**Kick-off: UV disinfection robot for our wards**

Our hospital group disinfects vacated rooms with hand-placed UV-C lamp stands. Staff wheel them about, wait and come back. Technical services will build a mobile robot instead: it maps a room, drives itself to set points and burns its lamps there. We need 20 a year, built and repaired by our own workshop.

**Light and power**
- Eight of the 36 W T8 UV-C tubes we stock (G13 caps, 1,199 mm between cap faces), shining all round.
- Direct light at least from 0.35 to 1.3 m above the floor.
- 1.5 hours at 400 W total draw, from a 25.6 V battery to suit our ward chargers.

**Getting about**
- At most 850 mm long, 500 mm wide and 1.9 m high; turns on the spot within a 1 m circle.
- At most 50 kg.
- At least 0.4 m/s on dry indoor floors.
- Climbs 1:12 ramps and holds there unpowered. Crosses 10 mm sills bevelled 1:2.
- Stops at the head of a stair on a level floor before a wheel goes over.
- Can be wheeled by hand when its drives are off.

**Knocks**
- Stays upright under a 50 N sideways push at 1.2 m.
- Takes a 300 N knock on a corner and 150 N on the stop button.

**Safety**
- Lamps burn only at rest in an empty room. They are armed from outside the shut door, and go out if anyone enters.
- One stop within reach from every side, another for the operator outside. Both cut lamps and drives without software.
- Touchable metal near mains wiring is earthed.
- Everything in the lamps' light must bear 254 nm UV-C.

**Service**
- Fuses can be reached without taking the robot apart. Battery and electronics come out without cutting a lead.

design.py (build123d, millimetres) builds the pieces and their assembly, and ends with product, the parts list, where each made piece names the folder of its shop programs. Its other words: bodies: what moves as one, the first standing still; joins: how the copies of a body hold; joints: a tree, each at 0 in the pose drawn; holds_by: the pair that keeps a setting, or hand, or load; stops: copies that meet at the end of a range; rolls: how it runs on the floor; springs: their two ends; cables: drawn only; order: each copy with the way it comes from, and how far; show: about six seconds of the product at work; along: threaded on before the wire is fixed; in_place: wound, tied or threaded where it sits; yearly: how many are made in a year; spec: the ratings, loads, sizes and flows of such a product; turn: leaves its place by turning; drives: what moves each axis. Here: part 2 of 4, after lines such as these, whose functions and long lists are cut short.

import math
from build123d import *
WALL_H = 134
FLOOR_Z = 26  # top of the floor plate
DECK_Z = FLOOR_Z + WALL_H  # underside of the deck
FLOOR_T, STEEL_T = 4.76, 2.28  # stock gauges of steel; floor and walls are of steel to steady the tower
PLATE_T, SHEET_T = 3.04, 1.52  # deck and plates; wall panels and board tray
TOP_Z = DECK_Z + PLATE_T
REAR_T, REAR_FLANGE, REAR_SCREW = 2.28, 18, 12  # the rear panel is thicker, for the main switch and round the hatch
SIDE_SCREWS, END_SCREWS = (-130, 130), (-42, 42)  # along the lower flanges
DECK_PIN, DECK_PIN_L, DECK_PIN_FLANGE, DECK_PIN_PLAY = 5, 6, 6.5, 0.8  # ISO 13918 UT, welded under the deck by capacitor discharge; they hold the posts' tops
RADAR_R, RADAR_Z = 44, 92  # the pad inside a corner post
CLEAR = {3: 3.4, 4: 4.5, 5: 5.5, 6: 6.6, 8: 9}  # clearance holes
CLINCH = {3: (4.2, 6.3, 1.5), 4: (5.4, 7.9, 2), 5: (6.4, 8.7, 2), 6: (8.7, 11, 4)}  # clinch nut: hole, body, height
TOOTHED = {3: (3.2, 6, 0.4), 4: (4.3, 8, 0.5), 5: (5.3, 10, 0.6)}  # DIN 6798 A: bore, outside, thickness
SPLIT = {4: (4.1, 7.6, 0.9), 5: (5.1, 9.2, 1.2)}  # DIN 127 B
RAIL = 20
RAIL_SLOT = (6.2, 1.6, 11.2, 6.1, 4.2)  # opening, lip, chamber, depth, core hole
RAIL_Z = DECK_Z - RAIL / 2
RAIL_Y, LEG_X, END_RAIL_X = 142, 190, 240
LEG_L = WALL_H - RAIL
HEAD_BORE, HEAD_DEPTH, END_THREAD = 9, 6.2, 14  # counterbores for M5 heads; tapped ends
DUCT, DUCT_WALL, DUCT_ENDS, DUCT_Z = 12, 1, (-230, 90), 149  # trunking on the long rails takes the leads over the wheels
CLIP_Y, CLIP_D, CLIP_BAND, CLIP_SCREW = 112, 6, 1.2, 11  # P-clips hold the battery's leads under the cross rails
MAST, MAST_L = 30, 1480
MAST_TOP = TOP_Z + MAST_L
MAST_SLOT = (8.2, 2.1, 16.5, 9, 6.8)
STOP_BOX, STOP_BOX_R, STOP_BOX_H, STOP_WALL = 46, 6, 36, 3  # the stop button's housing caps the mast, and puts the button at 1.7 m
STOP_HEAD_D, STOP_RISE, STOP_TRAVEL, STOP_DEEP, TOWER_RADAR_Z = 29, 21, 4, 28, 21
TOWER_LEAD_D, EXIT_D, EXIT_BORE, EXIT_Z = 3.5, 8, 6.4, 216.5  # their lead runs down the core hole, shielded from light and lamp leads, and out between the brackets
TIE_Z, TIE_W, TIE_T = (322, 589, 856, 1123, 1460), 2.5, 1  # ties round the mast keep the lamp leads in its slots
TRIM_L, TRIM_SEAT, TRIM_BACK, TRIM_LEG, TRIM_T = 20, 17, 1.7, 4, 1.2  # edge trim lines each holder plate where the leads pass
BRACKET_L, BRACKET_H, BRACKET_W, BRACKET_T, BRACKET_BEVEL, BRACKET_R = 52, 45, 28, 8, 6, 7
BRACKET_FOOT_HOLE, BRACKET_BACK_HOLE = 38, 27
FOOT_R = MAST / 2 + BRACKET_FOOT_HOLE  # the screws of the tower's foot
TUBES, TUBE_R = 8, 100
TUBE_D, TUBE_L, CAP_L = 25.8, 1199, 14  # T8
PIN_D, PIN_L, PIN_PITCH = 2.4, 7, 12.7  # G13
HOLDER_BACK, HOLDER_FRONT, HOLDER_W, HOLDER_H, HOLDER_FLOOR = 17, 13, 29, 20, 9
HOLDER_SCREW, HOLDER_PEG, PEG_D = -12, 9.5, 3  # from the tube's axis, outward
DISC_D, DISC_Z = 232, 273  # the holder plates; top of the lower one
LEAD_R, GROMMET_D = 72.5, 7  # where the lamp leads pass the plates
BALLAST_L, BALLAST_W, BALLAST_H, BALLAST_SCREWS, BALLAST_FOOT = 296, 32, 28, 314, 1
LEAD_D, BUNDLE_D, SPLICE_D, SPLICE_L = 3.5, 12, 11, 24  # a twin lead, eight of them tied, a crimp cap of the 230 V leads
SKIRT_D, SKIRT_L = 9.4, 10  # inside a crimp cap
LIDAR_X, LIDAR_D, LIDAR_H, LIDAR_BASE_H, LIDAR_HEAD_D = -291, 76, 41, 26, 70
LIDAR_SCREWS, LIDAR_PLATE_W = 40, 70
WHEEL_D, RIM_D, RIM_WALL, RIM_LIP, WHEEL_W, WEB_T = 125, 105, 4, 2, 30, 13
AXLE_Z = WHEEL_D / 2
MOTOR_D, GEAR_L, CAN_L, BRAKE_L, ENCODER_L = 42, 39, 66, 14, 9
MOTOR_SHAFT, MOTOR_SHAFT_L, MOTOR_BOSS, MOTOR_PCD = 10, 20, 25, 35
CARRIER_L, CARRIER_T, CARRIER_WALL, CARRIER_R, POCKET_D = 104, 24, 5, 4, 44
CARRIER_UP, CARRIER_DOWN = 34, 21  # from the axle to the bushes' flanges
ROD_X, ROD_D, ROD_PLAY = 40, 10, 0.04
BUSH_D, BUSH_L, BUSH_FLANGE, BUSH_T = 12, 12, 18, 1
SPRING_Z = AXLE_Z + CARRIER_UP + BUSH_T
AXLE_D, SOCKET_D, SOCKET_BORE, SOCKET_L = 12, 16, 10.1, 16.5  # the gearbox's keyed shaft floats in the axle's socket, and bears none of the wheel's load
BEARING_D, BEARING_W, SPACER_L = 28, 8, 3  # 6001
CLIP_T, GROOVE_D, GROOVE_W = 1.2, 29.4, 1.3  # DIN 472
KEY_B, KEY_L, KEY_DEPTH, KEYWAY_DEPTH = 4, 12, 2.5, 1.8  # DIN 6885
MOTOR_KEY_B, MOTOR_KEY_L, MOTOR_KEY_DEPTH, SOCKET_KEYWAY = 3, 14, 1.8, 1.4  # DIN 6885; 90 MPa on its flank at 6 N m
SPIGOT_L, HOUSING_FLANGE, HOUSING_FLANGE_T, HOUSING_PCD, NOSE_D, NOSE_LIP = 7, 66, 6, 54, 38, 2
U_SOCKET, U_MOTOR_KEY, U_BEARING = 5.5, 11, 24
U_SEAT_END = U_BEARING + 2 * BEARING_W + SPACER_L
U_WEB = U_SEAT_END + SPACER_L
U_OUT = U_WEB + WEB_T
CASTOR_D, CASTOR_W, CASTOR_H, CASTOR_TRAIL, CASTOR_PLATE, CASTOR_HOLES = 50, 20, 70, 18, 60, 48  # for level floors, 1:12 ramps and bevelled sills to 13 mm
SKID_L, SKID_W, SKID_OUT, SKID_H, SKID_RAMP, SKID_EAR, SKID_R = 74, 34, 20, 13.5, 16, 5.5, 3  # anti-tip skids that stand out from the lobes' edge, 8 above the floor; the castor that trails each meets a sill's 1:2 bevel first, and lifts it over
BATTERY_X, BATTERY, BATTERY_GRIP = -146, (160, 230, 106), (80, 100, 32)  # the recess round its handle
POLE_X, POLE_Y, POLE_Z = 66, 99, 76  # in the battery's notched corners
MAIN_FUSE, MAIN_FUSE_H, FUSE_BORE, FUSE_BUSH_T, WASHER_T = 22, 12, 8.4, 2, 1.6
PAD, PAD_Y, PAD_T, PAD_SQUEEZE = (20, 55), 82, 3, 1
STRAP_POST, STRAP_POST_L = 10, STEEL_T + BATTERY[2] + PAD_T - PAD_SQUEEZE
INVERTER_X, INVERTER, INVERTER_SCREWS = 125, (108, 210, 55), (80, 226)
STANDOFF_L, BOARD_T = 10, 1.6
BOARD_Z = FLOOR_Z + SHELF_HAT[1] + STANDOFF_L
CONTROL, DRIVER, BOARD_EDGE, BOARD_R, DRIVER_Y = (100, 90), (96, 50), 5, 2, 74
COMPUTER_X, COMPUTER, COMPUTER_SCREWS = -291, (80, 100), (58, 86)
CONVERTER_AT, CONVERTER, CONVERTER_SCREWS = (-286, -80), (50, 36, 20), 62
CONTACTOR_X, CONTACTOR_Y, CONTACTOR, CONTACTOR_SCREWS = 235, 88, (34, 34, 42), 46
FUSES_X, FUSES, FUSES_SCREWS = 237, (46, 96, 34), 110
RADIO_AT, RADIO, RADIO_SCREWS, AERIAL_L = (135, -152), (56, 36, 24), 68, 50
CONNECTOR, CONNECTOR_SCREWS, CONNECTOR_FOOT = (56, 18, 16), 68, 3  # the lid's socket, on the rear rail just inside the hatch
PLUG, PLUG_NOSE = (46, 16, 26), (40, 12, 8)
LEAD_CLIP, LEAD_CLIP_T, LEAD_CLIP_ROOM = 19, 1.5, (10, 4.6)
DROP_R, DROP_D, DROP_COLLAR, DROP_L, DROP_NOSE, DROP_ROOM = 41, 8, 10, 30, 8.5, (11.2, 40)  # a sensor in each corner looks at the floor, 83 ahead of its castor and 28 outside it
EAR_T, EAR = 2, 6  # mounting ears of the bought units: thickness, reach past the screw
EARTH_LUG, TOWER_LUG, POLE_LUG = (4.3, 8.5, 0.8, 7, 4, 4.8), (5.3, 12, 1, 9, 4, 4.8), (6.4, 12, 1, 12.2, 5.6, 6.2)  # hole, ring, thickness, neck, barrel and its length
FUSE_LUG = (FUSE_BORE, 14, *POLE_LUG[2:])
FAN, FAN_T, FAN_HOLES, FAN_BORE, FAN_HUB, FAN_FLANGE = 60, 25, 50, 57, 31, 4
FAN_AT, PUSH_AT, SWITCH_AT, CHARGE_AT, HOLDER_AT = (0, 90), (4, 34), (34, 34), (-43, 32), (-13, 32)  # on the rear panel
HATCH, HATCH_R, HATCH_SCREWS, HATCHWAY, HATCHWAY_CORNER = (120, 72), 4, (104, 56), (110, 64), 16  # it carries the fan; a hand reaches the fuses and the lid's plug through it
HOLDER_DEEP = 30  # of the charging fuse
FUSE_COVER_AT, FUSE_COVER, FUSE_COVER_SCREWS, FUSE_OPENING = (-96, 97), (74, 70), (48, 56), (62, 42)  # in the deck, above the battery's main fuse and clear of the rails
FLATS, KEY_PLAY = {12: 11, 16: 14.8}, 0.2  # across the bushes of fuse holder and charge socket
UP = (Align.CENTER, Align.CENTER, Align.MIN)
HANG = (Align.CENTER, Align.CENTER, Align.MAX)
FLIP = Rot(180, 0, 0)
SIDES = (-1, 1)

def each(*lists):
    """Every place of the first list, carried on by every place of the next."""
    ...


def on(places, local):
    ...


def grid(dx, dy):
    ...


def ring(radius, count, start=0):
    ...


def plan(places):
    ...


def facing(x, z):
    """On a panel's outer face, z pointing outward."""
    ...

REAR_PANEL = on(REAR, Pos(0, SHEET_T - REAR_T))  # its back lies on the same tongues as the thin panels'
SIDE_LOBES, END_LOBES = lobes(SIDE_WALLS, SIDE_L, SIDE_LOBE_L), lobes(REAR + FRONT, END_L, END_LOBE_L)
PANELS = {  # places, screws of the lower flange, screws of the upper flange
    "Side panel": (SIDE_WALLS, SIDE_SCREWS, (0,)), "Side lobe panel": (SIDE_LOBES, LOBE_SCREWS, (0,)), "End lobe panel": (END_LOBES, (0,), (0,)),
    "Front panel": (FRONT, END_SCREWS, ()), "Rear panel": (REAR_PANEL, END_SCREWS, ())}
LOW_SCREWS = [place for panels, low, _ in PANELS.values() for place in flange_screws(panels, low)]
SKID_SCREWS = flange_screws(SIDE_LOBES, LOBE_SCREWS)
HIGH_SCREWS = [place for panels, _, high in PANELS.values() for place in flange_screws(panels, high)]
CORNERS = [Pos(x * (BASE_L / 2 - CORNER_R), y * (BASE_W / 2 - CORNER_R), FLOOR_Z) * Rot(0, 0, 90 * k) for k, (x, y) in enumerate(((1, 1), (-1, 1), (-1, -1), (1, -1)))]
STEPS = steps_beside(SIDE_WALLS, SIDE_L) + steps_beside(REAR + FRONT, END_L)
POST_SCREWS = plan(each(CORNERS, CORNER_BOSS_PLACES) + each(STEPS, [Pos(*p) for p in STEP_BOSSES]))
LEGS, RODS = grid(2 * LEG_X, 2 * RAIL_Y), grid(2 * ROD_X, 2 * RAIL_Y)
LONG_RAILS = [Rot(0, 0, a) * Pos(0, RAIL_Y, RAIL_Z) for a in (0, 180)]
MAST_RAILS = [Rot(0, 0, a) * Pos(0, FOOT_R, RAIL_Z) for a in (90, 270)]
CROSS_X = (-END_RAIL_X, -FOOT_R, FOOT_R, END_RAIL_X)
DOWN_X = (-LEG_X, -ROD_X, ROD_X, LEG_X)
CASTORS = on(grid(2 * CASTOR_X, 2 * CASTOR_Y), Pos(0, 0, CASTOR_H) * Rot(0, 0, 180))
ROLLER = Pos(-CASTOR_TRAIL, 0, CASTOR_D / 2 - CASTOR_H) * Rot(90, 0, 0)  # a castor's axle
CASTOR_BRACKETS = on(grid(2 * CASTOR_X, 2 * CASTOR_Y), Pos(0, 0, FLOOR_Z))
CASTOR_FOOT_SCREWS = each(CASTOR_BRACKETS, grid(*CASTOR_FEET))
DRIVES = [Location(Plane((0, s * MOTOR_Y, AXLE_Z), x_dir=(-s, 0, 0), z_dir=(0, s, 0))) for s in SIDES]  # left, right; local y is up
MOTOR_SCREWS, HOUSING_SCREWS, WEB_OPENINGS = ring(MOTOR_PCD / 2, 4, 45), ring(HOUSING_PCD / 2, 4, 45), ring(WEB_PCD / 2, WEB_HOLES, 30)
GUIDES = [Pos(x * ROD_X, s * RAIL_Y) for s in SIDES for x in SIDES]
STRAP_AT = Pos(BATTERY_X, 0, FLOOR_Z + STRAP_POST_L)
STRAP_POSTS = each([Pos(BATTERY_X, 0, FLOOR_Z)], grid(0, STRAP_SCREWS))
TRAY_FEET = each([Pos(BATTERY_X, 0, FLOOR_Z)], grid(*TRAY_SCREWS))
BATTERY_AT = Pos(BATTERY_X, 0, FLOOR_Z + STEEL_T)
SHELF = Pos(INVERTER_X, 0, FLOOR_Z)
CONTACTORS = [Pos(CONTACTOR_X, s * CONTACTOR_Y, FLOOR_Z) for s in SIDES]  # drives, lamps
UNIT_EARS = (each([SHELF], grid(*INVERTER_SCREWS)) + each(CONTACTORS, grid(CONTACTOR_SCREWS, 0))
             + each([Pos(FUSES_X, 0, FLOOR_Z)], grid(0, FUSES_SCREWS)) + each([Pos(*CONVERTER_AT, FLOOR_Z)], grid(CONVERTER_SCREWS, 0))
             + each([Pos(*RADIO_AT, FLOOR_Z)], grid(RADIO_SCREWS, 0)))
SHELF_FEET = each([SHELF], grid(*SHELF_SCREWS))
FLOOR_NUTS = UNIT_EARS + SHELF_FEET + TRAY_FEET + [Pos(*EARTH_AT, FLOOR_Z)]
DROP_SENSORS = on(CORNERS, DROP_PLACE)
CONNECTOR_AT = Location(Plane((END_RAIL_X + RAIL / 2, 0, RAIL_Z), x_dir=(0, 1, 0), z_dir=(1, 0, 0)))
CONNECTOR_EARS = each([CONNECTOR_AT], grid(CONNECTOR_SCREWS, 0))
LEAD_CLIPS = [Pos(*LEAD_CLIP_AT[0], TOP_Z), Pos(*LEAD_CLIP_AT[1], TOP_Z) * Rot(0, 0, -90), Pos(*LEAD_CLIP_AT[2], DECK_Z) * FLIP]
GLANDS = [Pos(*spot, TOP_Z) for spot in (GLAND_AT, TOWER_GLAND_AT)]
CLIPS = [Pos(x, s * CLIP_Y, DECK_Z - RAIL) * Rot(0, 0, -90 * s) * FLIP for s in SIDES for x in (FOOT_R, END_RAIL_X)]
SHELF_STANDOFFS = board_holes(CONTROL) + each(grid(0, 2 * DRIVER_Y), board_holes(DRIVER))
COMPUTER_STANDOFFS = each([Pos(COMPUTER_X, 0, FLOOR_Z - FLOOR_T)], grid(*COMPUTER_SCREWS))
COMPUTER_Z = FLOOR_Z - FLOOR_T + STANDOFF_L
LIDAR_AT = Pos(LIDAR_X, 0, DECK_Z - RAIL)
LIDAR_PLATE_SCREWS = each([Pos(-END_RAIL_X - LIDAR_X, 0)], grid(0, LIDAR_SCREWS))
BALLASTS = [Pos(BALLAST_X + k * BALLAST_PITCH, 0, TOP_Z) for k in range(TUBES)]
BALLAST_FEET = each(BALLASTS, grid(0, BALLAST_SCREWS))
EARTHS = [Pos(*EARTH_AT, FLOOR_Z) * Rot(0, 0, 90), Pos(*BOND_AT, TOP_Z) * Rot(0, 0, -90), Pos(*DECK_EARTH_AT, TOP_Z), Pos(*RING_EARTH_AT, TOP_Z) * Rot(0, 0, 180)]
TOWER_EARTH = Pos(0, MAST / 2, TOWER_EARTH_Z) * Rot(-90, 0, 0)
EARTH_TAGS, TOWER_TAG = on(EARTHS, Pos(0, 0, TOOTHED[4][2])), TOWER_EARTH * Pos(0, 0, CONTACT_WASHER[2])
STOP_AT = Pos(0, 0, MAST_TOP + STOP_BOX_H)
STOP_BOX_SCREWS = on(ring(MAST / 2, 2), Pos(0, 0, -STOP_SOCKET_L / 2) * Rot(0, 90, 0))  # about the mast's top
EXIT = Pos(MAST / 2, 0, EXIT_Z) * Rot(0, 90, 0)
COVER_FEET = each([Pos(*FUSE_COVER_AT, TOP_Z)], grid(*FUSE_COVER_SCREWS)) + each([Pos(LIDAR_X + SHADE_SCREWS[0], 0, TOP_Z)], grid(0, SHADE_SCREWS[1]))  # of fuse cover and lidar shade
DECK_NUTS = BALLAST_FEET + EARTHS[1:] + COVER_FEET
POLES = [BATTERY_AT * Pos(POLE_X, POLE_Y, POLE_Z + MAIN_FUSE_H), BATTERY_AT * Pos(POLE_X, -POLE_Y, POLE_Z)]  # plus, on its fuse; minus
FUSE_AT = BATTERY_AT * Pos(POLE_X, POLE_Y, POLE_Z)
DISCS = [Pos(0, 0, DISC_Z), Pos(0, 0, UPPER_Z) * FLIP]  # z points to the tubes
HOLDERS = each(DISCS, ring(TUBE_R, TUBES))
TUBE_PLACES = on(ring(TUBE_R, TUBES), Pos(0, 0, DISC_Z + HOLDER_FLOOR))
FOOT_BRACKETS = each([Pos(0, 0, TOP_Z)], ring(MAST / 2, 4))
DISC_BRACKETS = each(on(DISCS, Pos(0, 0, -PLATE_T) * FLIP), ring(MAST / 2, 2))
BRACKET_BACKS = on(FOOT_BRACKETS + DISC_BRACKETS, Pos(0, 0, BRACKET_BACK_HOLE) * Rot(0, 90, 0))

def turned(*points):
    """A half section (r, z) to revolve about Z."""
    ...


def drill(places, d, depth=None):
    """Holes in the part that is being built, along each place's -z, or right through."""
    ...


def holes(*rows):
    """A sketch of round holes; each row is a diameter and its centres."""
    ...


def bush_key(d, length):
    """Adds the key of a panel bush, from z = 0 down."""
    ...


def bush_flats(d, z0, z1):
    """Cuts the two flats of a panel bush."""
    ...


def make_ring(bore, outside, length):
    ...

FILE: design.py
def bracket_section():
    t, bevel = BRACKET_T, BRACKET_BEVEL
    with BuildSketch() as section:
        Polygon((0, 0), (BRACKET_L, 0), (BRACKET_L, t), (t, t), (t, BRACKET_H - bevel), (t - bevel, BRACKET_H), (0, BRACKET_H), align=None)
        fillet(section.vertices().sort_by_distance((t, t))[0], BRACKET_R)
    return section.sketch


def make_mast_bracket():
    """Its back lies on x = 0 and its foot on z = 0."""
    with BuildPart() as bracket:
        extrude(Plane.XZ * bracket_section(), BRACKET_W / 2, both=True)
        drill([Pos(BRACKET_FOOT_HOLE, 0), Pos(0, 0, BRACKET_BACK_HOLE) * Rot(0, 90, 0)], CLEAR[5])
    return bracket.part


def make_holder_plate():
    with BuildPart() as plate:
        with BuildSketch():
            Circle(DISC_D / 2)
            RectangleRounded(MAST + 1, MAST + 1, 2, mode=Mode.SUBTRACT)
            RectangleRounded(TRIM_L + 2, 2 * TRIM_SEAT, 1, mode=Mode.SUBTRACT)  # seats of the edge trim
            add(holes((CLEAR[3], plan(ring(TUBE_R + HOLDER_SCREW, TUBES))), (PEG_D + 0.2, plan(ring(TUBE_R + HOLDER_PEG, TUBES))),
                      (GROMMET_D, plan(ring(LEAD_R, TUBES))), (CLEAR[5], plan(ring(FOOT_R, 2)))), mode=Mode.SUBTRACT)
        extrude(amount=PLATE_T)
    return plate.part


# ---------------------------------------------------------------- bought: lamp gear and lidar
def make_tube():
    with BuildPart() as tube:
        with Locations((0, 0, CAP_L)):
            Cylinder(TUBE_D / 2, TUBE_L - 2 * CAP_L, align=UP)
    return tube.part


def make_tube_cap():
    """G13; its face lies on z = 0."""
    with BuildPart() as cap:
        Cylinder(TUBE_D / 2 - 0.2, CAP_L, align=UP)
        chamfer(cap.edges().group_by(Axis.Z)[0], 1)
        with GridLocations(0, PIN_PITCH, 1, 2):
            Cylinder(PIN_D / 2, PIN_L, align=HANG)
    return cap.part


def make_lamp_holder():
    """G13 twist lock: the pins slide in from +x, one behind the other, and a quarter turn takes them between the contact clips."""
    cradle, race = TUBE_D + 0.2, PIN_D
    with BuildPart() as holder:
        with BuildSketch():
            with Locations(((HOLDER_FRONT - HOLDER_BACK) / 2, 0)):
                RectangleRounded(HOLDER_FRONT + HOLDER_BACK, HOLDER_W, 3)
        extrude(amount=HOLDER_H)
        with Locations((0, 0, HOLDER_H)):
            Cylinder(HOLDER_BACK, 3, align=HANG)  # collar
        with BuildSketch(Plane.XY.offset(HOLDER_FLOOR)):
            Circle(cradle / 2)
            Rectangle(HOLDER_W, cradle, align=(Align.MIN, Align.CENTER))
        extrude(amount=HOLDER_H, mode=Mode.SUBTRACT)
        with BuildSketch(Plane.XY.offset(HOLDER_FLOOR)):
            Circle((PIN_PITCH + race) / 2)
            Circle((PIN_PITCH - race) / 2, mode=Mode.SUBTRACT)
            with Locations((-PIN_PITCH / 2, 0)):
                Rectangle(HOLDER_W, race + 0.4, align=(Align.MIN, Align.CENTER))
        extrude(amount=-PIN_L - 0.5, mode=Mode.SUBTRACT)
        with Locations((HOLDER_PEG, 0, 0)):
            Cylinder(PEG_D / 2, 2.5, align=HANG)
        drill([Pos(HOLDER_SCREW, 0) * FLIP], 3, 8)
    return holder.part


def make_grommet():
    with BuildPart() as grommet:
        neck, rim = GROMMET_D / 2, GROMMET_D / 2 + 1.5
        revolve(turned((2, 1.5), (rim - 1, 1.5), (rim, 0), (neck, 0), (neck, -PLATE_T), (rim, -PLATE_T), (rim - 1, -PLATE_T - 1.5), (2, -PLATE_T - 1.5)), Axis.Z)
    return grommet.part


def make_edge_trim():
    """It grips the plate's edge at x = 0, and its back closes the mast's slot."""
    with BuildPart() as trim:
        with BuildSketch(Plane.XZ):
            with Locations(((TRIM_LEG - TRIM_BACK) / 2, -PLATE_T / 2)):
                RectangleRounded(TRIM_LEG + TRIM_BACK, PLATE_T + 2 * TRIM_T, 0.5)
            Rectangle(TRIM_LEG, PLATE_T, align=(Align.MIN, Align.MAX), mode=Mode.SUBTRACT)
        extrude(amount=TRIM_L / 2, both=True)
    return trim.part


def make_mast_tie():
    """Drawn tight round the mast, with its tail cut off."""
    with BuildPart() as tie:
        with BuildSketch():
            RectangleRounded(MAST + 2 * TIE_T, MAST + 2 * TIE_T, 2.25 + TIE_T)
            RectangleRounded(MAST, MAST, 2.25, mode=Mode.SUBTRACT)
        extrude(amount=TIE_W / 2, both=True)
        with Locations((-9, -MAST / 2 - 2.1)):
            Box(5, 3.6, 4.7)
    return tie.part


def make_exit_bush():
    """Its flange bears on the mast's face, z = 0, and it reaches into the core hole."""
    bore, outside, end = EXIT_BORE / 2, EXIT_D / 2, 3 - MAST / 2
    with BuildPart() as bush:
        revolve(turned((bore, end), (outside - 0.3, end), (outside, end + 0.3), (outside, 0), (outside + 1.5, 0), (outside + 1.5, 1.5), (bore + 0.5, 1.5), (bore, 1)), Axis.Z)
    return bush.part


def make_ballast():
    with BuildPart() as ballast:
        Box(BALLAST_W, BALLAST_L, BALLAST_H, align=UP)
        fillet(ballast.edges().filter_by(Axis.Y).group_by(Axis.Z)[-1], 2.5)
        with Locations(*on(grid(0, BALLAST_L), Pos(0, 0, BALLAST_FOOT))):
            Box(BALLAST_W - 3, 24, BALLAST_H - 3, align=UP, mode=Mode.SUBTRACT)  # open ends, for the terminals
        with BuildSketch():
            RectangleRounded(BALLAST_W - 4, BALLAST_SCREWS + 2 * EAR, 4)
        extrude(amount=BALLAST_FOOT)
        drill(grid(0, BALLAST_SCREWS), CLEAR[4])
    return ballast.part


def make_ballast_terminal():
    """Four push-in poles; the wires enter from +y."""
    with BuildPart() as block:
        Box(BALLAST_W - 5, 12, 18, align=(Align.CENTER, Align.MAX, Align.MIN))
        chamfer(block.edges().filter_by(Axis.X).group_by(Axis.Z)[-1].sort_by(Axis.Y)[-1], 3)
        drill([Pos(x, 0, 11) * Rot(-90, 0, 0) for x in (-9, -3, 3, 9)], 3.6, 4)
    return block.part


def make_cable_tie(bundle):
    """Closed round a bundle along z, with its tail left standing."""
    with BuildPart() as tie:
        with BuildSketch():
            Circle(bundle / 2 + 1)
            Circle(bundle / 2, mode=Mode.SUBTRACT)
            with Locations((bundle / 2, 0)):
                Rectangle(32, 1, align=(Align.MIN, Align.CENTER))
        extrude(amount=1.25, both=True)
        with Locations((bundle / 2 + 2.1, 0)):
            Box(3.6, 5, 4.7)
    return tie.part


def make_splice():
    """A closed-end crimp cap: a skirt over the cores' insulation, and the crimped tip."""
    with BuildPart() as splice:
        revolve(turned((0, 0), (SPLICE_D / 2, 0), (SPLICE_D / 2, SPLICE_L / 2), (SPLICE_D / 2 - 1.5, SPLICE_L / 2 + 3), (SPLICE_D / 2 - 1.5, SPLICE_L), (0, SPLICE_L)), Axis.Z)
        fillet(splice.edges().group_by(Axis.Z)[-1], 3)
        drill([FLIP], SKIRT_D, SKIRT_L)
    return splice.part


def make_splice_sleeve():
    """Pushed over a crimp cap, it keeps the lamps' light off it."""
    inside, outside = SPLICE_D / 2, SPLICE_D / 2 + 1
    with BuildPart() as sleeve:
        revolve(turned((inside, 0), (outside, 0), (outside, SPLICE_L + 1), (0, SPLICE_L + 1), (0, SPLICE_L), (inside, SPLICE_L)), Axis.Z)
    return sleeve.part


def make_lidar_base():
    with BuildPart() as base:
        Cylinder(LIDAR_D / 2, LIDAR_BASE_H, align=UP)
        fillet(base.edges().group_by(Axis.Z)[-1], 3)
        drill([Pos(0, 0, LIDAR_BASE_H)], 20.2, 10)  # the head's spindle
        drill(on(grid(LIDAR_SCREWS, LIDAR_SCREWS), FLIP), 3, 7)
    return base.part


def make_lidar_head():
    with BuildPart() as head:
        with Locations((0, 0, LIDAR_BASE_H + 0.8)):
            Cylinder(LIDAR_HEAD_D / 2, LIDAR_H - LIDAR_BASE_H - 0.8, align=UP)
            fillet(head.edges().group_by(Axis.Z)[-1], 5)
            Cylinder(10, 10.8, align=HANG)
        drill([Rot(0, 0, a) * Pos(LIDAR_HEAD_D / 2, 0, LIDAR_BASE_H + 6) * Rot(0, 90, 0) for a in (30, 70)], 7, 3.5)  # laser and lens
    return head.part


# ---------------------------------------------------------------- bought: running gear
def make_gearbox():
    with BuildPart() as box:
        Cylinder(MOTOR_D / 2, GEAR_L, align=HANG)
        chamfer(box.edges().filter_by(GeomType.CIRCLE), 0.4)
        Cylinder(MOTOR_BOSS / 2, 2.5, align=UP)
        drill(MOTOR_SCREWS, 4, 8)
        drill([Pos(0, 0, 2.5)], MOTOR_SHAFT + 0.2, 10.5)
    return box.part


def make_motor():
    with BuildPart() as motor:
        with Locations((0, 0, -GEAR_L)):
            Cylinder(MOTOR_D / 2 - 0.1, CAN_L, align=HANG)
        fillet(motor.edges().group_by(Axis.Z)[0], 1.2)
        with Locations((0, 0, -GEAR_L - CAN_L)):
            Cylinder(MOTOR_D / 2 - 1.5, BRAKE_L, align=HANG)  # spring-applied brake on the rotor's rear end
            Cylinder(MOTOR_D / 2 - 3, BRAKE_L + ENCODER_L, align=HANG)  # Hall encoder under its cap
        with Locations((0, MOTOR_D / 2 - 1, -GEAR_L - CAN_L - BRAKE_L / 2)):
            Box(20, 8, 7)  # plug for motor, brake and encoder
    return motor.part


def make_motor_shaft():
    with BuildPart() as shaft:
        with Locations((0, 0, MOTOR_SHAFT_L)):
            Cylinder(MOTOR_SHAFT / 2, MOTOR_SHAFT_L + 8, align=HANG)
        chamfer(shaft.edges().group_by(Axis.Z)[-1], 0.4)
        with BuildSketch(Plane.YZ.offset(MOTOR_SHAFT / 2 - MOTOR_KEY_DEPTH)):
            with Locations((0, U_MOTOR_KEY)):
                SlotOverall(MOTOR_KEY_L, MOTOR_KEY_B, rotation=90)
        extrude(amount=MOTOR_KEY_B, mode=Mode.SUBTRACT)
    return shaft.part


def make_bearing_inner():
    return make_ring(AXLE_D, 17.1, BEARING_W)


def make_bearing_outer():
    with BuildPart() as outer:
        add(make_ring(17.2, BEARING_D, BEARING_W))
        chamfer([e for e in outer.edges().filter_by(GeomType.CIRCLE) if e.radius > 10], 0.3)
        drill([Pos(0, 0, BEARING_W), FLIP], 23.6, 0.3)  # the seals lie back from the faces
    return outer.part


def make_circlip():
    with BuildPart() as clip:
        with BuildSketch():
            Circle(GROOVE_D / 2)
            with Locations((0, -0.6)):
                Circle(GROOVE_D / 2 - 2.3, mode=Mode.SUBTRACT)
            with Locations((-4.7, -11.2), (4.7, -11.2)):
                Circle(2.2)  # lugs
                Circle(1, mode=Mode.SUBTRACT)
            Rectangle(5.4, GROOVE_D, align=(Align.CENTER, Align.MAX), mode=Mode.SUBTRACT)
        extrude(amount=CLIP_T)
    return clip.part


def make_key(width, length):
    with BuildPart() as key:
        with BuildSketch():
            SlotOverall(length, width)
        extrude(amount=width)
    return key.part


def make_tyre():
    with BuildPart() as tyre:
        add(make_ring(RIM_D + 0.1, WHEEL_D, WHEEL_W - RIM_LIP))
        fillet([e for e in tyre.edges().filter_by(GeomType.CIRCLE) if e.radius > WHEEL_D / 2 - 1], 5)
    return tyre.part


def make_bush():
    with BuildPart() as bush:
        bore, outside, end = ROD_D / 2, BUSH_D / 2, BUSH_T - BUSH_L
        revolve(turned((bore, end), (outside - 0.2, end), (outside, end + 0.6), (outside, 0), (BUSH_FLANGE / 2, 0), (BUSH_FLANGE / 2, BUSH_T), (bore + 0.4, BUSH_T), (bore, BUSH_T - 0.4)), Axis.Z)
    return bush.part


def make_castor_plate():
    with BuildPart() as plate:
        with BuildSketch():
            RectangleRounded(CASTOR_PLATE, CASTOR_PLATE, 5)
        extrude(amount=-2)
        drill(grid(CASTOR_HOLES, CASTOR_HOLES), 6.2)
        revolve(turned((0, -2), (14.4, -2), (18.4, -5.6), (4, -5.6), (4, -12.2), (5.8, -12.2), (3.6, -14), (0, -14)), Axis.Z)  # upper ball race and king pin
    return plate.part


def make_castor_fork():
    crown, axle, inside = -10, CASTOR_D / 2 - CASTOR_H, CASTOR_W + 5
    with BuildPart() as fork:
        with BuildSketch(Plane.YZ):
            with Locations((0, crown - CASTOR_H)):
                RectangleRounded(inside + 4, 2 * CASTOR_H, 5)
                RectangleRounded(inside, 2 * CASTOR_H - 4, 3, mode=Mode.SUBTRACT)
        extrude(amount=CASTOR_D, both=True)
        with BuildSketch(Plane.XZ):
            Polygon((20, crown), (-20, crown), (-CASTOR_TRAIL - 7.5, axle), (-CASTOR_TRAIL + 5, axle - 5.6), (20, crown - 8), align=None)
            with Locations((-CASTOR_TRAIL, axle)):
                Circle(7.8)
        extrude(amount=CASTOR_D, both=True, mode=Mode.INTERSECT)
        with Locations((0, 0, crown)):
            Cone(20, 18.4, 4.3, align=UP)  # lower ball race
        drill([Pos()], 8.2, 14)
        with Locations(ROLLER):
            Cylinder(3, inside + 4)
        for s in SIDES:  # the axle bolt's head and nut
            with BuildSketch(Plane((-CASTOR_TRAIL, s * (inside / 2 + 2), axle), (1, 0, 0), (0, s, 0))):
                RegularPolygon(5, 6, major_radius=False)
            extrude(amount=4)
    return fork.part


def make_castor_wheel():
    with BuildPart() as wheel:
        with Locations(ROLLER):
            Cylinder(CASTOR_D / 2, CASTOR_W)
        fillet(wheel.edges().filter_by(GeomType.CIRCLE), 3.2)
        faces = [ROLLER * turn * Pos(0, 0, CASTOR_W / 2) for turn in (Pos(), FLIP)]
        drill(faces, 38, 0.6)  # the rim lies in from the tread
        drill(faces, 33, 6)
        with Locations(ROLLER):
            Cylinder(7.4, CASTOR_W + 4.6)
        drill([ROLLER], 6.2)
    return wheel.part


# ---------------------------------------------------------------- bought: electrics
def make_battery():
    length, width, height = BATTERY
    with BuildPart() as battery:
        Box(length, width, height, align=UP)
        fillet(battery.edges().filter_by(Axis.Y).group_by(Axis.Z)[-1] + battery.edges().group_by(Axis.Z)[0], 3)
        poles = [Pos(POLE_X, s * POLE_Y, POLE_Z) for s in SIDES]
        with Locations(*poles):
            Box(34, 36, height, align=UP, mode=Mode.SUBTRACT)
        drill(poles, 6, 12)
        with BuildSketch(Plane.XY.offset(height)):
            RectangleRounded(*BATTERY_GRIP[:2], 8)
        extrude(amount=-BATTERY_GRIP[2], mode=Mode.SUBTRACT)
        with Locations((0, 0, height)):
            Box(20, BATTERY_GRIP[1], 8, align=HANG)  # carrying handle
    return battery.part


def make_strap_pad():
    """As sold; the strap squeezes it by a third."""
    with BuildPart() as pad:
        Box(*PAD, PAD_T, align=HANG)
    return pad.part


def make_main_fuse():
    """Its contacts are its two faces."""
    with BuildPart() as fuse:
        Box(MAIN_FUSE, MAIN_FUSE, MAIN_FUSE_H, align=UP)
        fillet(fuse.edges().filter_by(Axis.Z), 3)
        drill([Pos()], FUSE_BORE)
    return fuse.part


def make_fuse_bush():
    """Keeps the pole's screw and washer off the lug and the fuse, so that all current passes the element; its flange lies on z = 0."""
    bore, sleeve, flange = 3.1, FUSE_BORE / 2 - 0.1, FUSE_LUG[1] / 2
    with BuildPart() as bush:
        revolve(turned((bore, -MAIN_FUSE_H), (sleeve, -MAIN_FUSE_H), (sleeve, 0), (flange, 0), (flange, FUSE_BUSH_T), (bore, FUSE_BUSH_T)), Axis.Z)
    return bush.part


def make_pole_boot():
    """Stretched over the fuse, it covers the lug and the live screw; z = 0 is the fuse's top."""
    inside, skirt, room, wall = MAIN_FUSE - 0.2, 8, 10, 1.5
    with BuildPart() as boot:
        with BuildSketch(Plane.XY.offset(-skirt)):
            RectangleRounded(inside + 2 * wall, inside + 2 * wall, 4.5)
        extrude(amount=skirt + room + wall)
        fillet(boot.edges().group_by(Axis.Z)[-1], 2)
        with BuildSketch(Plane.XY.offset(-skirt)):
            RectangleRounded(inside, inside, 3)
        extrude(amount=skirt + room, mode=Mode.SUBTRACT)
        with Locations((0, 0, -skirt)):
            Box(MAIN_FUSE, 7, skirt + 7, align=(Align.MIN, Align.CENTER, Align.MIN), mode=Mode.SUBTRACT)  # for the lead
    return boot.part


def make_unit(size, ears, ear_size):
    """A cased unit on a flange with M4 holes."""
    with BuildPart() as unit:
        Box(*size, align=UP)
        fillet(unit.edges().filter_by(Axis.Z), 3)
        with BuildSketch():
            RectangleRounded(*ear_size, 3)
        extrude(amount=EAR_T)
        drill(grid(*ears), CLEAR[4], None)
    return unit.part


def make_inverter():
    width, length, height = INVERTER
    with BuildPart() as inverter:
        add(make_unit(INVERTER, INVERTER_SCREWS, (width - 8, INVERTER_SCREWS[1] + 2 * EAR)))
        with Locations((0, 0, height)):
            with GridLocations(10, 0, 9, 1):
                Box(5, length - 12, 8, mode=Mode.SUBTRACT)  # cooling ribs
    return inverter.part


def make_contactor():
    with BuildPart() as contactor:
        add(make_unit(CONTACTOR, (CONTACTOR_SCREWS, 0), (CONTACTOR_SCREWS + 2 * EAR, 14)))
        with Locations(*on(grid(0, 18), Pos(0, 0, CONTACTOR[2]))):
            Cylinder(4, 4, align=UP)  # the contact's terminals
    return contactor.part


def make_fuse_block():
    with BuildPart() as block:
        add(make_unit(FUSES, (0, FUSES_SCREWS), (20, FUSES_SCREWS + 2 * EAR)))
        with Locations((10, 0, FUSES[2])):
            with GridLocations(0, 14, 1, 6):
                Box(19, 5, 6, align=UP)  # blade fuses
    return block.part


def make_converter():
    return make_unit(CONVERTER, (CONVERTER_SCREWS, 0), (CONVERTER_SCREWS + 2 * EAR, 14))


def make_radio_stop():
    with BuildPart() as receiver:
        add(make_unit(RADIO, (RADIO_SCREWS, 0), (RADIO_SCREWS + 2 * EAR, 14)))
        with Locations((RADIO[0] / 2 - 7, 7 - RADIO[1] / 2, RADIO[2])):
            Cylinder(4, AERIAL_L, align=UP)  # the aerial stands near a plastic post
        fillet(receiver.edges().group_by(Axis.Z)[-1], 3)
    return receiver.part


def make_lid_connector():
    with BuildPart() as connector:
        Box(*CONNECTOR, align=UP)
        fillet(connector.edges().filter_by(Axis.Z), 3)
        with BuildSketch():
            RectangleRounded(CONNECTOR_SCREWS + 2 * EAR, 14, 3)
        extrude(amount=CONNECTOR_FOOT)
        drill(grid(CONNECTOR_SCREWS, 0), CLEAR[4])
        extrude(plug_nose(KEY_PLAY), -PLUG_NOSE[2], mode=Mode.SUBTRACT)
    return connector.part


def plug_nose(play=0):
    """At the socket's mouth; one corner is cut off, as its key."""
    with BuildSketch(Plane.XY.offset(CONNECTOR[2])) as nose:
        Rectangle(PLUG_NOSE[0] + play, PLUG_NOSE[1] + play)
        chamfer(nose.vertices().sort_by_distance(PLUG_NOSE[:2])[0], 4)
    return nose.sketch


def make_lid_plug():
    """The leads leave its hood at +x."""
    with BuildPart() as plug:
        with Locations((0, 0, CONNECTOR[2])):
            Box(*PLUG, align=UP)
        fillet(plug.edges().filter_by(Axis.Z), 3)
        extrude(plug_nose(), -PLUG_NOSE[2])
    return plug.part


def make_lead_clip():
    """The leads run along y."""
    width, height = LEAD_CLIP_ROOM
    with BuildPart() as clip:
        with BuildSketch():
            RectangleRounded(LEAD_CLIP, LEAD_CLIP, 2)
        extrude(amount=LEAD_CLIP_T)
        with BuildSketch(Plane.XZ):
            with Locations((0, LEAD_CLIP_T + height / 2)):
                RectangleRounded(width + 2.4, height + 2.4, 2.2)
                RectangleRounded(width, height, 1, mode=Mode.SUBTRACT)
        extrude(amount=4, both=True)
    return clip.part


def make_drop_sensor():
    """Its collar bears on z = 0, and it looks along -z."""
    r, collar = DROP_D / 2, DROP_COLLAR / 2
    with BuildPart() as sensor:
        revolve(turned((0, 0.5 - DROP_NOSE), (r - 1.2, 0.5 - DROP_NOSE), (r - 1.2, -DROP_NOSE), (r, -DROP_NOSE), (r, 0), (collar, 0), (collar, 3), (r, 3), (r, DROP_L - 6), (2, DROP_L), (0, DROP_L)), Axis.Z)
    return sensor.part


def make_duct():
    with BuildPart() as duct:
        with BuildSketch(Plane.YZ):
            RectangleRounded(DUCT, DUCT, DUCT_WALL)
            Rectangle(DUCT - 2 * DUCT_WALL, DUCT - 2 * DUCT_WALL, mode=Mode.SUBTRACT)
        extrude(amount=DUCT_ENDS[1] - DUCT_ENDS[0])
    return duct.part


def make_cable_clip():
    """Drawn closed; the lead runs along y, and the screw stands at +x."""
    loop = CLIP_D / 2 + CLIP_BAND
    with BuildPart() as clip:
        with BuildSketch(Plane.XZ):
            Rectangle(CLIP_SCREW + 5, 2 * CLIP_BAND, align=Align.MIN)
            with Locations((0, loop)):
                Circle(loop)
                Circle(CLIP_D / 2, mode=Mode.SUBTRACT)
        extrude(amount=5, both=True)
        drill([Pos(CLIP_SCREW, 0)], 4.4)
    return clip.part


def make_computer():
    with BuildPart() as computer:
        with BuildSketch():
            RectangleRounded(*COMPUTER, 3)
        extrude(amount=BOARD_T)
        drill(grid(*COMPUTER_SCREWS), 3.2)
        with Locations((-8, 0, BOARD_T)):
            Box(44, 66, 24, align=UP)  # module with its heat sink
            with Locations((0, 0, 10)):
                with GridLocations(0, 6, 1, 10):
                    Box(44, 3.5, 14, align=UP, mode=Mode.SUBTRACT)
        with Locations((COMPUTER[0] / 2 - 9, 0, BOARD_T)):
            with GridLocations(0, 18, 1, 4):
                Box(18, 15, 15, align=UP)  # supply, USB and network sockets
    return computer.part


def make_radar():
    with BuildPart() as radar:
        Box(20, 24, 6, align=UP)
        fillet(radar.edges().filter_by(Axis.Z), 2)
    return radar.part


def make_fan_frame():
    with BuildPart() as frame:
        with BuildSketch(Plane.XY, Plane.XY.offset(FAN_T - FAN_FLANGE)):
            RectangleRounded(FAN, FAN, 4)
        extrude(amount=FAN_FLANGE)
        Cylinder(FAN / 2 - 0.2, FAN_T, align=UP)
        drill([Pos()], FAN_BORE)
        Cylinder(FAN_HUB / 2, 3, align=UP)
        with PolarLocations(0, 3, 30):
            Box(FAN_BORE / 2 + 0.5, 3.8, 3, align=(Align.MIN, Align.CENTER, Align.MIN))  # struts
        drill(grid(FAN_HOLES, FAN_HOLES), 4.3)
    return frame.part


def make_fan_rotor():
    low, high = 3.4, FAN_T - 0.5
    with BuildPart() as rotor:
        with PolarLocations(0, 7):
            with Locations(Pos(FAN_HUB / 2 + 3, 0, (low + high) / 2) * Rot(50, 0, 0)):
                Box(FAN_HUB / 2 + 6, 18, 1.2)
        with Locations((0, 0, low)):
            Cylinder(FAN_BORE / 2 - 0.8, high - low, align=UP, mode=Mode.INTERSECT)
            Cylinder(FAN_HUB / 2, high - low, align=UP)
    return rotor.part


def make_stop_body():
    with BuildPart() as body:
        Cylinder(10, 5, align=UP)
        fillet(body.edges().group_by(Axis.Z)[-1], 1.2)
        Cylinder(8, 10, align=HANG)
        bush_key(16, STOP_WALL - 0.4)
        drill([Pos(0, 0, 5)], 13.3, STOP_TRAVEL + 3)  # the head's stem slides here
        with Locations((0, 0, -10)):
            Box(10, 6, 5, align=UP, mode=Mode.SUBTRACT)  # keyed seat of the contact block
    return body.part


def make_stop_head():
    with BuildPart() as head:
        with Locations((0, 0, STOP_RISE)):
            Cylinder(STOP_HEAD_D / 2, STOP_RISE - STOP_TRAVEL - 6, align=HANG)
            fillet(head.edges().group_by(Axis.Z)[-1], 6)
            Cylinder(6.5, STOP_RISE - 2.5, align=HANG)
    return head.part


def make_stop_nut():
    with BuildPart() as nut:
        with BuildSketch(Plane.XY.offset(-STOP_WALL)):
            Circle(10)
            with PolarLocations(10, 12):
                Circle(0.8, mode=Mode.SUBTRACT)
            Circle(8, mode=Mode.SUBTRACT)
        extrude(amount=-4)
    return nut.part


def make_stop_contacts():
    with BuildPart() as contacts:
        with Locations((0, 0, -10)):
            Box(18, 18, 4, align=HANG)
            Box(10, 6, 5, align=UP)
            with GridLocations(9, 0, 2, 1):
                Box(8.8, 17.8, STOP_DEEP - 10, align=HANG)
    return contacts.part


def make_push_switch():
    """A toggle; its case lies behind z = 0."""
    with BuildPart() as switch:
        Box(8, 13, 10, align=HANG)
        Cylinder(3, 8, align=UP)
        with Locations(Pos(0, 0, 6) * Rot(-7, 0, 0)):
            Cone(1.1, 1.5, 11, align=UP)  # lever
    return switch.part


def make_fuse_holder():
    """For a 5 x 20 fuse under its screw cap; its rim bears on z = 0."""
    with BuildPart() as holder:
        revolve(turned((0, -HOLDER_DEEP), (5, -HOLDER_DEEP), (5, -12), (6, -12), (6, 0), (7.5, 0), (7.5, 3), (6.5, 3), (6.5, 9), (5.5, 10), (0, 10)), Axis.Z)
        bush_flats(12, -12, 0)
    return holder.part


def make_main_switch():
    with BuildPart() as switch:
        with Locations((0, 0, -REAR_T)):
            Box(36, 36, 44, align=HANG)
            fillet(switch.edges().filter_by(Axis.Z), 5)
            Cylinder(11, 11, align=UP)
        bush_key(22, REAR_T + 1)
        with Locations((0, 0, 11 - REAR_T)):
            Box(7, 20, 14, align=UP)  # grip
    return switch.part


def make_charge_socket():
    """Three sleeve contacts, sunk in their insert; its flange lies behind z = 0."""
    with BuildPart() as socket:
        revolve(turned((0, -7.5), (8, -7.5), (8, -2.5), (9.5, -2.5), (9.5, 0), (8, 0), (8, 11.5), (6.6, 11.5), (6.6, 9.5), (0, 9.5)), Axis.Z)
        bush_flats(16, 0, 11.5)
        contacts = ring(3.8, 3, 90)
        drill(each([Pos(0, 0, 9.5)], contacts), 2.2, 9)
        with Locations(*each([Pos(0, 0, -7.5)], contacts)):
            Cylinder(1, 4.5, align=HANG)  # solder cups
    return socket.part


def make_gland():
    with BuildPart() as gland:
        revolve(turned((3.5, -7), (6, -7), (6, 0), (7.2, 0), (7.2, 15), (4.7, 19), (3.5, 19)), Axis.Z)
        with BuildSketch(Plane.XY, Plane.XY.offset(8)):
            RegularPolygon(7.5, 6, major_radius=False)
            Circle(6, mode=Mode.SUBTRACT)
        extrude(amount=5)
    return gland.part


# ---------------------------------------------------------------- bought: fasteners
def socket(z, across, depth):
    with BuildSketch(Plane.XY.offset(z - depth)) as hexagon:
        RegularPolygon(across / 2, 6, major_radius=False)
    return hexagon.sketch


def shank(d, length):
    return [(d / 2, 0.12 * d - length), (0.38 * d, -length), (0, -length)]


def make_button_screw(d, length):
    head, key = {3: (5.7, 2), 4: (7.6, 2.5), 5: (9.5, 3), 6: (10.5, 4), 8: (14, 5)}[d]
    with BuildPart() as screw:
        with BuildSketch(Plane.XZ):
            with BuildLine():
                Polyline((head / 2, 0.08 * d), (head / 2, 0), (d / 2, 0), *shank(d, length), (0, 0.55 * d), (0.4 * d, 0.55 * d))
                RadiusArc((0.4 * d, 0.55 * d), (head / 2, 0.08 * d), d)
            make_face()
        revolve(axis=Axis.Z)
        extrude(socket(0.55 * d, key, 0.35 * d), d, mode=Mode.SUBTRACT)
    return screw.part


def make_cap_screw(d, length):
    head, key = {4: (7, 3), 5: (8.5, 4), 6: (10, 5)}[d]
    with BuildPart() as screw:
        revolve(turned((0, d), (head / 2 - 0.1 * d, d), (head / 2, 0.9 * d), (head / 2, 0), (d / 2, 0), *shank(d, length)), Axis.Z)
        extrude(socket(d, key, 0.55 * d), d, mode=Mode.SUBTRACT)
    return screw.part


def make_countersunk_screw(d, length):
    with BuildPart() as screw:
        revolve(turned((0, 0), (1.12 * d, 0), (d / 2, -0.62 * d), *shank(d, length)), Axis.Z)
        extrude(socket(0, 2, 0.44 * d), d, mode=Mode.SUBTRACT)
    return screw.part


def make_tapping_screw(d, length):
    with BuildPart() as screw:
        revolve(turned((0, 2.9), (2.25, 2.9), (3.3, 1.7), (3.3, 0), (d / 2, 0), (d / 2, 0.8 * d - length), (0.35, -length), (0, -length)), Axis.Z)
        with Locations(Pos(0, 0, 2.9), Pos(0, 0, 2.9) * Rot(0, 0, 90)):
            Box(3.8, 0.9, 3.2, mode=Mode.SUBTRACT)
    return screw.part


def make_deck_pin():
    with BuildPart() as pin:
        r = DECK_PIN / 2
        revolve(turned((0, 0), (DECK_PIN_FLANGE / 2, 0), (DECK_PIN_FLANGE / 2, 0.8), (r, 1), (r, DECK_PIN_L - 0.6), (r - 0.6, DECK_PIN_L), (0, DECK_PIN_L)), Axis.Z)
    return pin.part


def make_lug(hole, outside, t, neck, barrel, barrel_l):
    """A bare crimp ring terminal; the wire leaves along +x."""
    with BuildPart() as lug:
        with BuildSketch():
            Circle(outside / 2)
            Rectangle(neck + 0.6, 0.85 * barrel, align=(Align.MIN, Align.CENTER))
            Circle(hole / 2, mode=Mode.SUBTRACT)
        extrude(amount=t)
        with BuildSketch(Plane.YZ.offset(neck)):
            with Locations((0, barrel / 2 + 0.05)):
                Circle(barrel / 2)
                Circle(barrel / 2 - t, mode=Mode.SUBTRACT)
        extrude(amount=barrel_l)
    return lug.part


def make_toothed_washer(d):
    """Pressed flat; its teeth bite through paint and oxide."""
    bore, outside, t = TOOTHED[d]
    with BuildPart() as washer:
        with BuildSketch():
            Circle(outside / 2)
            Circle(bore / 2, mode=Mode.SUBTRACT)
            with PolarLocations(outside / 2, 11):
                Rectangle((outside - bore) / 2, 0.5, mode=Mode.SUBTRACT)
        extrude(amount=t)
    return washer.part

def make_spring_washer(d):
    """Pressed flat."""
    bore, outside, t = SPLIT[d]
    with BuildPart() as washer:
        add(make_ring(bore, outside, t))
        Box(outside, 0.6, t, align=(Align.MIN, Align.CENTER, Align.MIN), mode=Mode.SUBTRACT)
    return washer.part


def make_clinch_nut(d):
    hole, body, height = CLINCH[d]
    with BuildPart() as nut:
        revolve(turned((d / 2, -0.9), (hole / 2, -0.9), (hole / 2, 0), (body / 2, 0), (body / 2, height), (d / 2, height)), Axis.Z)
    return nut.part


def make_hex_nut(d, across, height, collar=0):
    with BuildPart() as nut:
        with BuildSketch():
            RegularPolygon(across / 2, 6, major_radius=False)
        extrude(amount=height)
        if collar:
            Cylinder(across / 2 - 0.2, height + collar, align=UP)  # holds the nylon insert
        drill([Pos()], d)
    return nut.part


def make_hammer_nut(length, width, thick, bevel, rib, d=5):
    """Turned across its slot, which runs along x; it bears on the lips at z = 0."""
    with BuildPart() as nut:
        Box(width, length, thick, align=HANG)
        chamfer(nut.edges().filter_by(Axis.X).group_by(Axis.Z)[0], bevel)
        Box(width, width, rib, align=UP)
        drill([Pos()], d)
    return nut.part


# ---------------------------------------------------------------- where each copy stands
def along(*u):
    """On the axle of both drive units."""
    return each(DRIVES, [Pos(0, 0, v) for v in u])


def under_floor(spots):
    return [Pos(x, y, FLOOR_Z - FLOOR_T) * FLIP for x, y in spots]


def lifted(places, z):
    return on(places, Pos(0, 0, z))


def on_rear(spot, z=0):
    return on(REAR_PANEL, facing(*spot) * Pos(0, 0, z))


def radial(r):
    return Pos(r, 0) * Rot(0, 90, 0)


def across_rail(rails, spots):
    return each(rails, [Pos(x, RAIL / 2 - HEAD_DEPTH) * Rot(-90, 0, 0) for x in spots])


FAN_PLACE = on(on_rear(FAN_AT), FLIP)
HATCH_FIXINGS = each(on_rear(FAN_AT), grid(*HATCH_SCREWS))
PANEL_FIXINGS = under_floor([spot for spot in plan(LOW_SCREWS) if spot not in plan(SKID_SCREWS)])
AT = {
    "Floor plate": [Pos(0, 0, FLOOR_Z - FLOOR_T)],
    "Floor nut": under_floor(plan(FLOOR_NUTS)),
    "Deck": [Pos(0, 0, DECK_Z)],
    "Deck nut": on(DECK_NUTS, Pos(0, 0, -PLATE_T) * FLIP),
    "Deck pin": [Pos(x, y, DECK_Z) * FLIP for x, y in POST_SCREWS],
    "Deck screw": lifted(HIGH_SCREWS, WALL_H + PLATE_T),
    "Fuse cover": [Pos(*FUSE_COVER_AT, TOP_Z)],
    "Lidar shade": [Pos(LIDAR_X, 0, TOP_Z)],
    "Cover washer": lifted(COVER_FEET, PLATE_T),
    "Cover screw": lifted(COVER_FEET, PLATE_T + TOOTHED[4][2]),
    **{name: panels for name, (panels, _, _) in PANELS.items()},
    "Lower panel nut": lifted(LOW_SCREWS[:-len(END_SCREWS)], SHEET_T) + lifted(LOW_SCREWS[-len(END_SCREWS):], REAR_T),
    "Upper panel nut": on(HIGH_SCREWS, Pos(0, 0, WALL_H - SHEET_T) * FLIP),
    "Panel washer": PANEL_FIXINGS,
    "Panel screw": lifted(PANEL_FIXINGS, TOOTHED[3][2]),
    "Skid": on(SIDE_LOBES, Pos(0, 0, -FLOOR_T) * Rot(0, 180, 0)),
    "Skid washer": lifted(under_floor(plan(SKID_SCREWS)), SKID_EAR),
    "Skid screw": lifted(under_floor(plan(SKID_SCREWS)), SKID_EAR + 0.5),
    "Hatch": on_rear(FAN_AT),
    "Hatch nut": on(HATCH_FIXINGS, Pos(0, 0, -REAR_T) * FLIP),
    "Hatch washer": lifted(HATCH_FIXINGS, SHEET_T),
    "Hatch screw": lifted(HATCH_FIXINGS, SHEET_T + TOOTHED[3][2]),
    "Corner post": CORNERS,
    "Step post": STEPS,
    "Post screw": under_floor(POST_SCREWS),
    "Radar": on(CORNERS, Rot(0, 0, 45) * Pos(RADAR_R, 0, RADAR_Z) * Rot(0, -90, 0)),
    # frame
    "Leg": on(LEGS, Pos(0, 0, FLOOR_Z + LEG_L / 2) * Rot(0, -90, 0)),
    "Leg washer": under_floor(plan(LEGS)),
    "Leg screw": lifted(under_floor(plan(LEGS)), TOOTHED[5][2]),
    "Long rail": LONG_RAILS,
    "Mast rail": MAST_RAILS,
    "End rail": [Pos(s * END_RAIL_X, 0, RAIL_Z) * Rot(0, 0, 90) for s in SIDES],
    "Mast link": [Pos(0, s * FOOT_R, RAIL_Z) for s in SIDES],
    "Link screw": across_rail(MAST_RAILS, (-FOOT_R, FOOT_R)),
    "Rail screw": across_rail(LONG_RAILS, CROSS_X),
    "Frame screw": each(LONG_RAILS, [Pos(x, 0, RAIL / 2 - HEAD_DEPTH) for x in DOWN_X]),
    "Foot nut": on(ring(FOOT_R, 4), Pos(0, 0, DECK_Z - RAIL_SLOT[1]) * Rot(0, 0, 90)),
    "Cable duct": [Pos(DUCT_ENDS[0], s * (RAIL_Y + (RAIL + DUCT) / 2), DUCT_Z) for s in SIDES],
    "Cable clip": CLIPS,
    "Clip screw": on(CLIPS, Pos(CLIP_SCREW, 0, 2 * CLIP_BAND)),
    "Clip nut": on(CLIPS, Pos(CLIP_SCREW, 0, -RAIL_SLOT[1])),
    # castors
    "Castor bracket": CASTOR_BRACKETS,
    "Bracket foot nut": lifted(CASTOR_FOOT_SCREWS, STEEL_T),
    "Bracket foot screw": under_floor(plan(CASTOR_FOOT_SCREWS)),
    "Castor nut": lifted(each(CASTORS, grid(CASTOR_HOLES, CASTOR_HOLES)), STEEL_T),
    "Castor screw": on(each(CASTORS, grid(CASTOR_HOLES, CASTOR_HOLES)), Pos(0, 0, -2) * FLIP),
    "Castor plate": CASTORS,
    "Castor fork": CASTORS,
    "Castor wheel": CASTORS,
    # drive units
    "Carrier": DRIVES,
    "Bush": each(GUIDES, [Pos(0, 0, AXLE_Z - CARRIER_DOWN) * FLIP, Pos(0, 0, AXLE_Z + CARRIER_UP)]),
    "Guide rod": lifted(GUIDES, FLOOR_Z),
    "Rod screw": under_floor(plan(GUIDES)),
    "Spring": lifted(GUIDES, SPRING_Z),
    "Stop sleeve": on(GUIDES, Pos(0, 0, DECK_Z - RAIL) * FLIP),
    "Gearbox": DRIVES,
    "Motor": DRIVES,
    "Motor shaft": DRIVES,
    "Motor screw": each(along(CARRIER_WALL), MOTOR_SCREWS),
    "Motor key": on(along(U_MOTOR_KEY), radial(MOTOR_SHAFT / 2 - MOTOR_KEY_DEPTH)),
    "Axle": along(U_SOCKET),
    "Bearing housing": along(CARRIER_T),
    "Housing screw": each(along(CARRIER_T + HOUSING_FLANGE_T), HOUSING_SCREWS),
    "Bearing inner ring": along(U_BEARING, U_SEAT_END - BEARING_W),
    "Bearing outer ring": along(U_BEARING, U_SEAT_END - BEARING_W),
    "Inner spacer": along(U_BEARING + BEARING_W, U_SEAT_END),
    "Outer spacer": along(U_BEARING + BEARING_W),
    "Circlip": along(U_BEARING - CLIP_T),
    "Key": on(along(U_WEB + KEY_L / 2), radial(AXLE_D / 2 - KEY_DEPTH)),
    "Wheel hub": along(U_OUT - WHEEL_W),
    "Tyre": along(U_OUT - WHEEL_W),
    "Wheel washer": along(U_OUT),
    "Wheel screw": along(U_OUT + 1.2),
    # electrics
    "Battery tray": [Pos(BATTERY_X, 0, FLOOR_Z)],
    "Battery tray screw": lifted(TRAY_FEET, STEEL_T),
    "Battery": [BATTERY_AT],
    "Main fuse": [FUSE_AT],
    "Fuse lug": POLES[:1],
    "Fuse bush": lifted(POLES[:1], FUSE_LUG[2]),
    "Fuse washer": lifted(POLES[:1], FUSE_LUG[2] + FUSE_BUSH_T),
    "Plus screw": lifted(POLES[:1], FUSE_LUG[2] + FUSE_BUSH_T + WASHER_T),
    "Pole boot": POLES[:1],
    "Pole lug": POLES[1:],
    "Minus screw": lifted(POLES[1:], POLE_LUG[2]),
    "Strap post": STRAP_POSTS,
    "Strap post screw": under_floor(plan(STRAP_POSTS)),
    "Strap pad": each([STRAP_AT], grid(0, 2 * PAD_Y)),
    "Battery strap": [STRAP_AT],
    "Strap screw": lifted(STRAP_POSTS, STRAP_POST_L + STEEL_T),
    "Inverter": [SHELF],
    "Contactor": CONTACTORS,
    "Fuse block": [Pos(FUSES_X, 0, FLOOR_Z)],
    "Converter": [Pos(*CONVERTER_AT, FLOOR_Z)],
    "Radio stop": [Pos(*RADIO_AT, FLOOR_Z)],
    "Lid connector": [CONNECTOR_AT],
    "Lid plug": [CONNECTOR_AT],
    "Connector screw": lifted(CONNECTOR_EARS, CONNECTOR_FOOT),
    "Connector nut": lifted(CONNECTOR_EARS, -RAIL_SLOT[1]),
    "Lead clip": LEAD_CLIPS,
    "Drop sensor": DROP_SENSORS,
    "Sensor nut": under_floor(plan(DROP_SENSORS)),
    "Unit screw": lifted(UNIT_EARS, EAR_T),
    "Earth washer": EARTHS,
    "Earth tag": EARTH_TAGS,
    "Earth spring washer": lifted(EARTH_TAGS, EARTH_LUG[2]),
    "Earth screw": lifted(EARTH_TAGS, EARTH_LUG[2] + SPLIT[4][2]),
    "Board tray": [SHELF],
    "Tray screw": lifted(SHELF_FEET, SHEET_T),
    "Board standoff": each([Pos(INVERTER_X, 0, BOARD_Z - STANDOFF_L)], SHELF_STANDOFFS),
    "Control board": [Pos(INVERTER_X, 0, BOARD_Z)],
    "Driver board": [Pos(INVERTER_X, s * DRIVER_Y, BOARD_Z) for s in SIDES],
    "Board screw": each([Pos(INVERTER_X, 0, BOARD_Z + BOARD_T)], SHELF_STANDOFFS),
    "Computer standoff": COMPUTER_STANDOFFS,
    "Computer": [Pos(COMPUTER_X, 0, COMPUTER_Z)],
    "Computer screw": lifted(COMPUTER_STANDOFFS, STANDOFF_L + BOARD_T),
    "Fan frame": FAN_PLACE,
    "Fan rotor": FAN_PLACE,
    "Fan screw": each(on_rear(FAN_AT, SHEET_T), grid(FAN_HOLES, FAN_HOLES)),
    "Fan nut": lifted(each(FAN_PLACE, grid(FAN_HOLES, FAN_HOLES)), FAN_FLANGE),
    "Main switch": on_rear(SWITCH_AT),
    "Switch nut": on_rear(SWITCH_AT),
    "Charge socket": on_rear(CHARGE_AT, -REAR_T),
    "Socket nut": on_rear(CHARGE_AT),
    "Fuse holder": on_rear(HOLDER_AT),
    "Fuse holder nut": on(on_rear(HOLDER_AT, -REAR_T), FLIP),
    "Push switch": on_rear(PUSH_AT, -REAR_T),
    "Push switch nut": on_rear(PUSH_AT),
    "Gland": GLANDS,
    "Gland nut": on(GLANDS, Pos(0, 0, -PLATE_T) * FLIP),
    # lidar
    "Lidar plate": lifted([LIDAR_AT], -PLATE_T),
    "Lidar base": [LIDAR_AT],
    "Lidar head": [LIDAR_AT],
    "Lidar screw": on(each([LIDAR_AT], grid(LIDAR_SCREWS, LIDAR_SCREWS)), Pos(0, 0, -PLATE_T) * FLIP),
    "Lidar plate screw": on(each([LIDAR_AT], LIDAR_PLATE_SCREWS), Pos(0, 0, -PLATE_T) * FLIP),
    "Lidar plate nut": on(each([LIDAR_AT], LIDAR_PLATE_SCREWS), Pos(0, 0, RAIL_SLOT[1]) * FLIP * Rot(0, 0, 90)),
    # tower
    "Mast": [Pos(0, 0, TOP_Z)],
    "Core screw": [Pos(0, 0, DECK_Z) * FLIP],
    "Stop housing": [Pos(0, 0, MAST_TOP)],
    "Stop housing screw": lifted(each([Pos(0, 0, MAST_TOP)], STOP_BOX_SCREWS), (STOP_BOX - MAST) / 2),
    "Stop housing nut": lifted(each([Pos(0, 0, MAST_TOP)], STOP_BOX_SCREWS), -MAST_SLOT[1]),
    "Stop body": [STOP_AT],
    "Stop head": [STOP_AT],
    "Stop nut": [STOP_AT],
    "Stop contacts": [STOP_AT],
    "Tower radar": [Pos(STOP_WALL - STOP_BOX / 2, 0, MAST_TOP + TOWER_RADAR_Z) * Rot(0, 90, 0)],
    "Exit bush": [EXIT],
    "Mast tie": [Pos(0, 0, z) for z in TIE_Z],
    "Tower earth nut": [TOWER_EARTH * Pos(0, 0, -MAST_SLOT[1]) * Rot(0, 0, 90)],
    "Tower earth washer": [TOWER_EARTH],
    "Tower earth tag": [TOWER_TAG],
    "Tower spring washer": lifted([TOWER_TAG], TOWER_LUG[2]),
    "Tower earth screw": lifted([TOWER_TAG], TOWER_LUG[2] + SPLIT[5][2]),
    "Mast bracket": FOOT_BRACKETS + DISC_BRACKETS,
    "Mast screw": lifted(BRACKET_BACKS, BRACKET_T),
    "Mast nut": lifted(BRACKET_BACKS, -MAST_SLOT[1]),
    "Foot screw": on(FOOT_BRACKETS, Pos(BRACKET_FOOT_HOLE, 0, BRACKET_T)),
    "Holder plate": lifted(DISCS, -PLATE_T),
    "Plate screw": on(DISC_BRACKETS, Pos(BRACKET_FOOT_HOLE, 0, BRACKET_T)),
    "Plate nut": each(DISCS, ring(FOOT_R, 2)),
    "Grommet": each(DISCS, ring(LEAD_R, TUBES)),
    "Edge trim": each(DISCS, ring(TRIM_SEAT, 2, 90)),
    "Lamp holder": HOLDERS,
    "Holder screw": on(HOLDERS, Pos(HOLDER_SCREW, 0, -PLATE_T) * FLIP),
    "Tube": TUBE_PLACES,
    "Tube cap": each(TUBE_PLACES, [Pos(), Pos(0, 0, TUBE_L) * FLIP]),
    "Ballast": BALLASTS,
    "Ballast terminal": each(BALLASTS, [Rot(0, 0, a) * Pos(0, BALLAST_L / 2, BALLAST_FOOT) for a in (180, 0)]),
    "Ballast washer": lifted(BALLAST_FEET, BALLAST_FOOT),
    "Ballast screw": lifted(BALLAST_FEET, BALLAST_FOOT + TOOTHED[4][2]),
}


def copies(piece, shape):
    return [place * shape for place in AT[piece]]


# ---------------------------------------------------------------- cable routes
X, Y, Z = Vector(1, 0, 0), Vector(0, 1, 0), Vector(0, 0, 1)
# The middle lines of the two loose bundles, from under the lower plate to where they fan out
NEAR_BUNDLE = [(-35, -76, 230), (3, -97, 222), (57, -94, 220), (97, -67, 232), (132, -42, 245), (154, -38, 248), (169, -38, 249), (204, -53, 249), (229, -78, 246)]
FAR_BUNDLE = [(72, 128, 240), (129, 172, 250), (187, 176, 262), (235, 138, 265), (251, 86, 260), (242, 38, 245), (203, 12, 228), (160, 10, 222), (138, -16, 222), (160, -46, 232), (204, -66, 234), (224, -88, 232)]
# The 230 V leads meet in a tie; above it the live cores go into one crimp cap and the neutral ones into the other
SPLICE_TIE = Plane((267, 150, 240), x_dir=(1, 0, 0.1), z_dir=(-0.1, -0.25, 1))
SPLICES = [Plane((254, 130, 287), x_dir=(1, 0, 0.25), z_dir=(-0.25, -0.1, 1)), Plane((254, 153, 264), x_dir=(1, 0, 0.55), z_dir=(-0.55, 0.2, 1))]
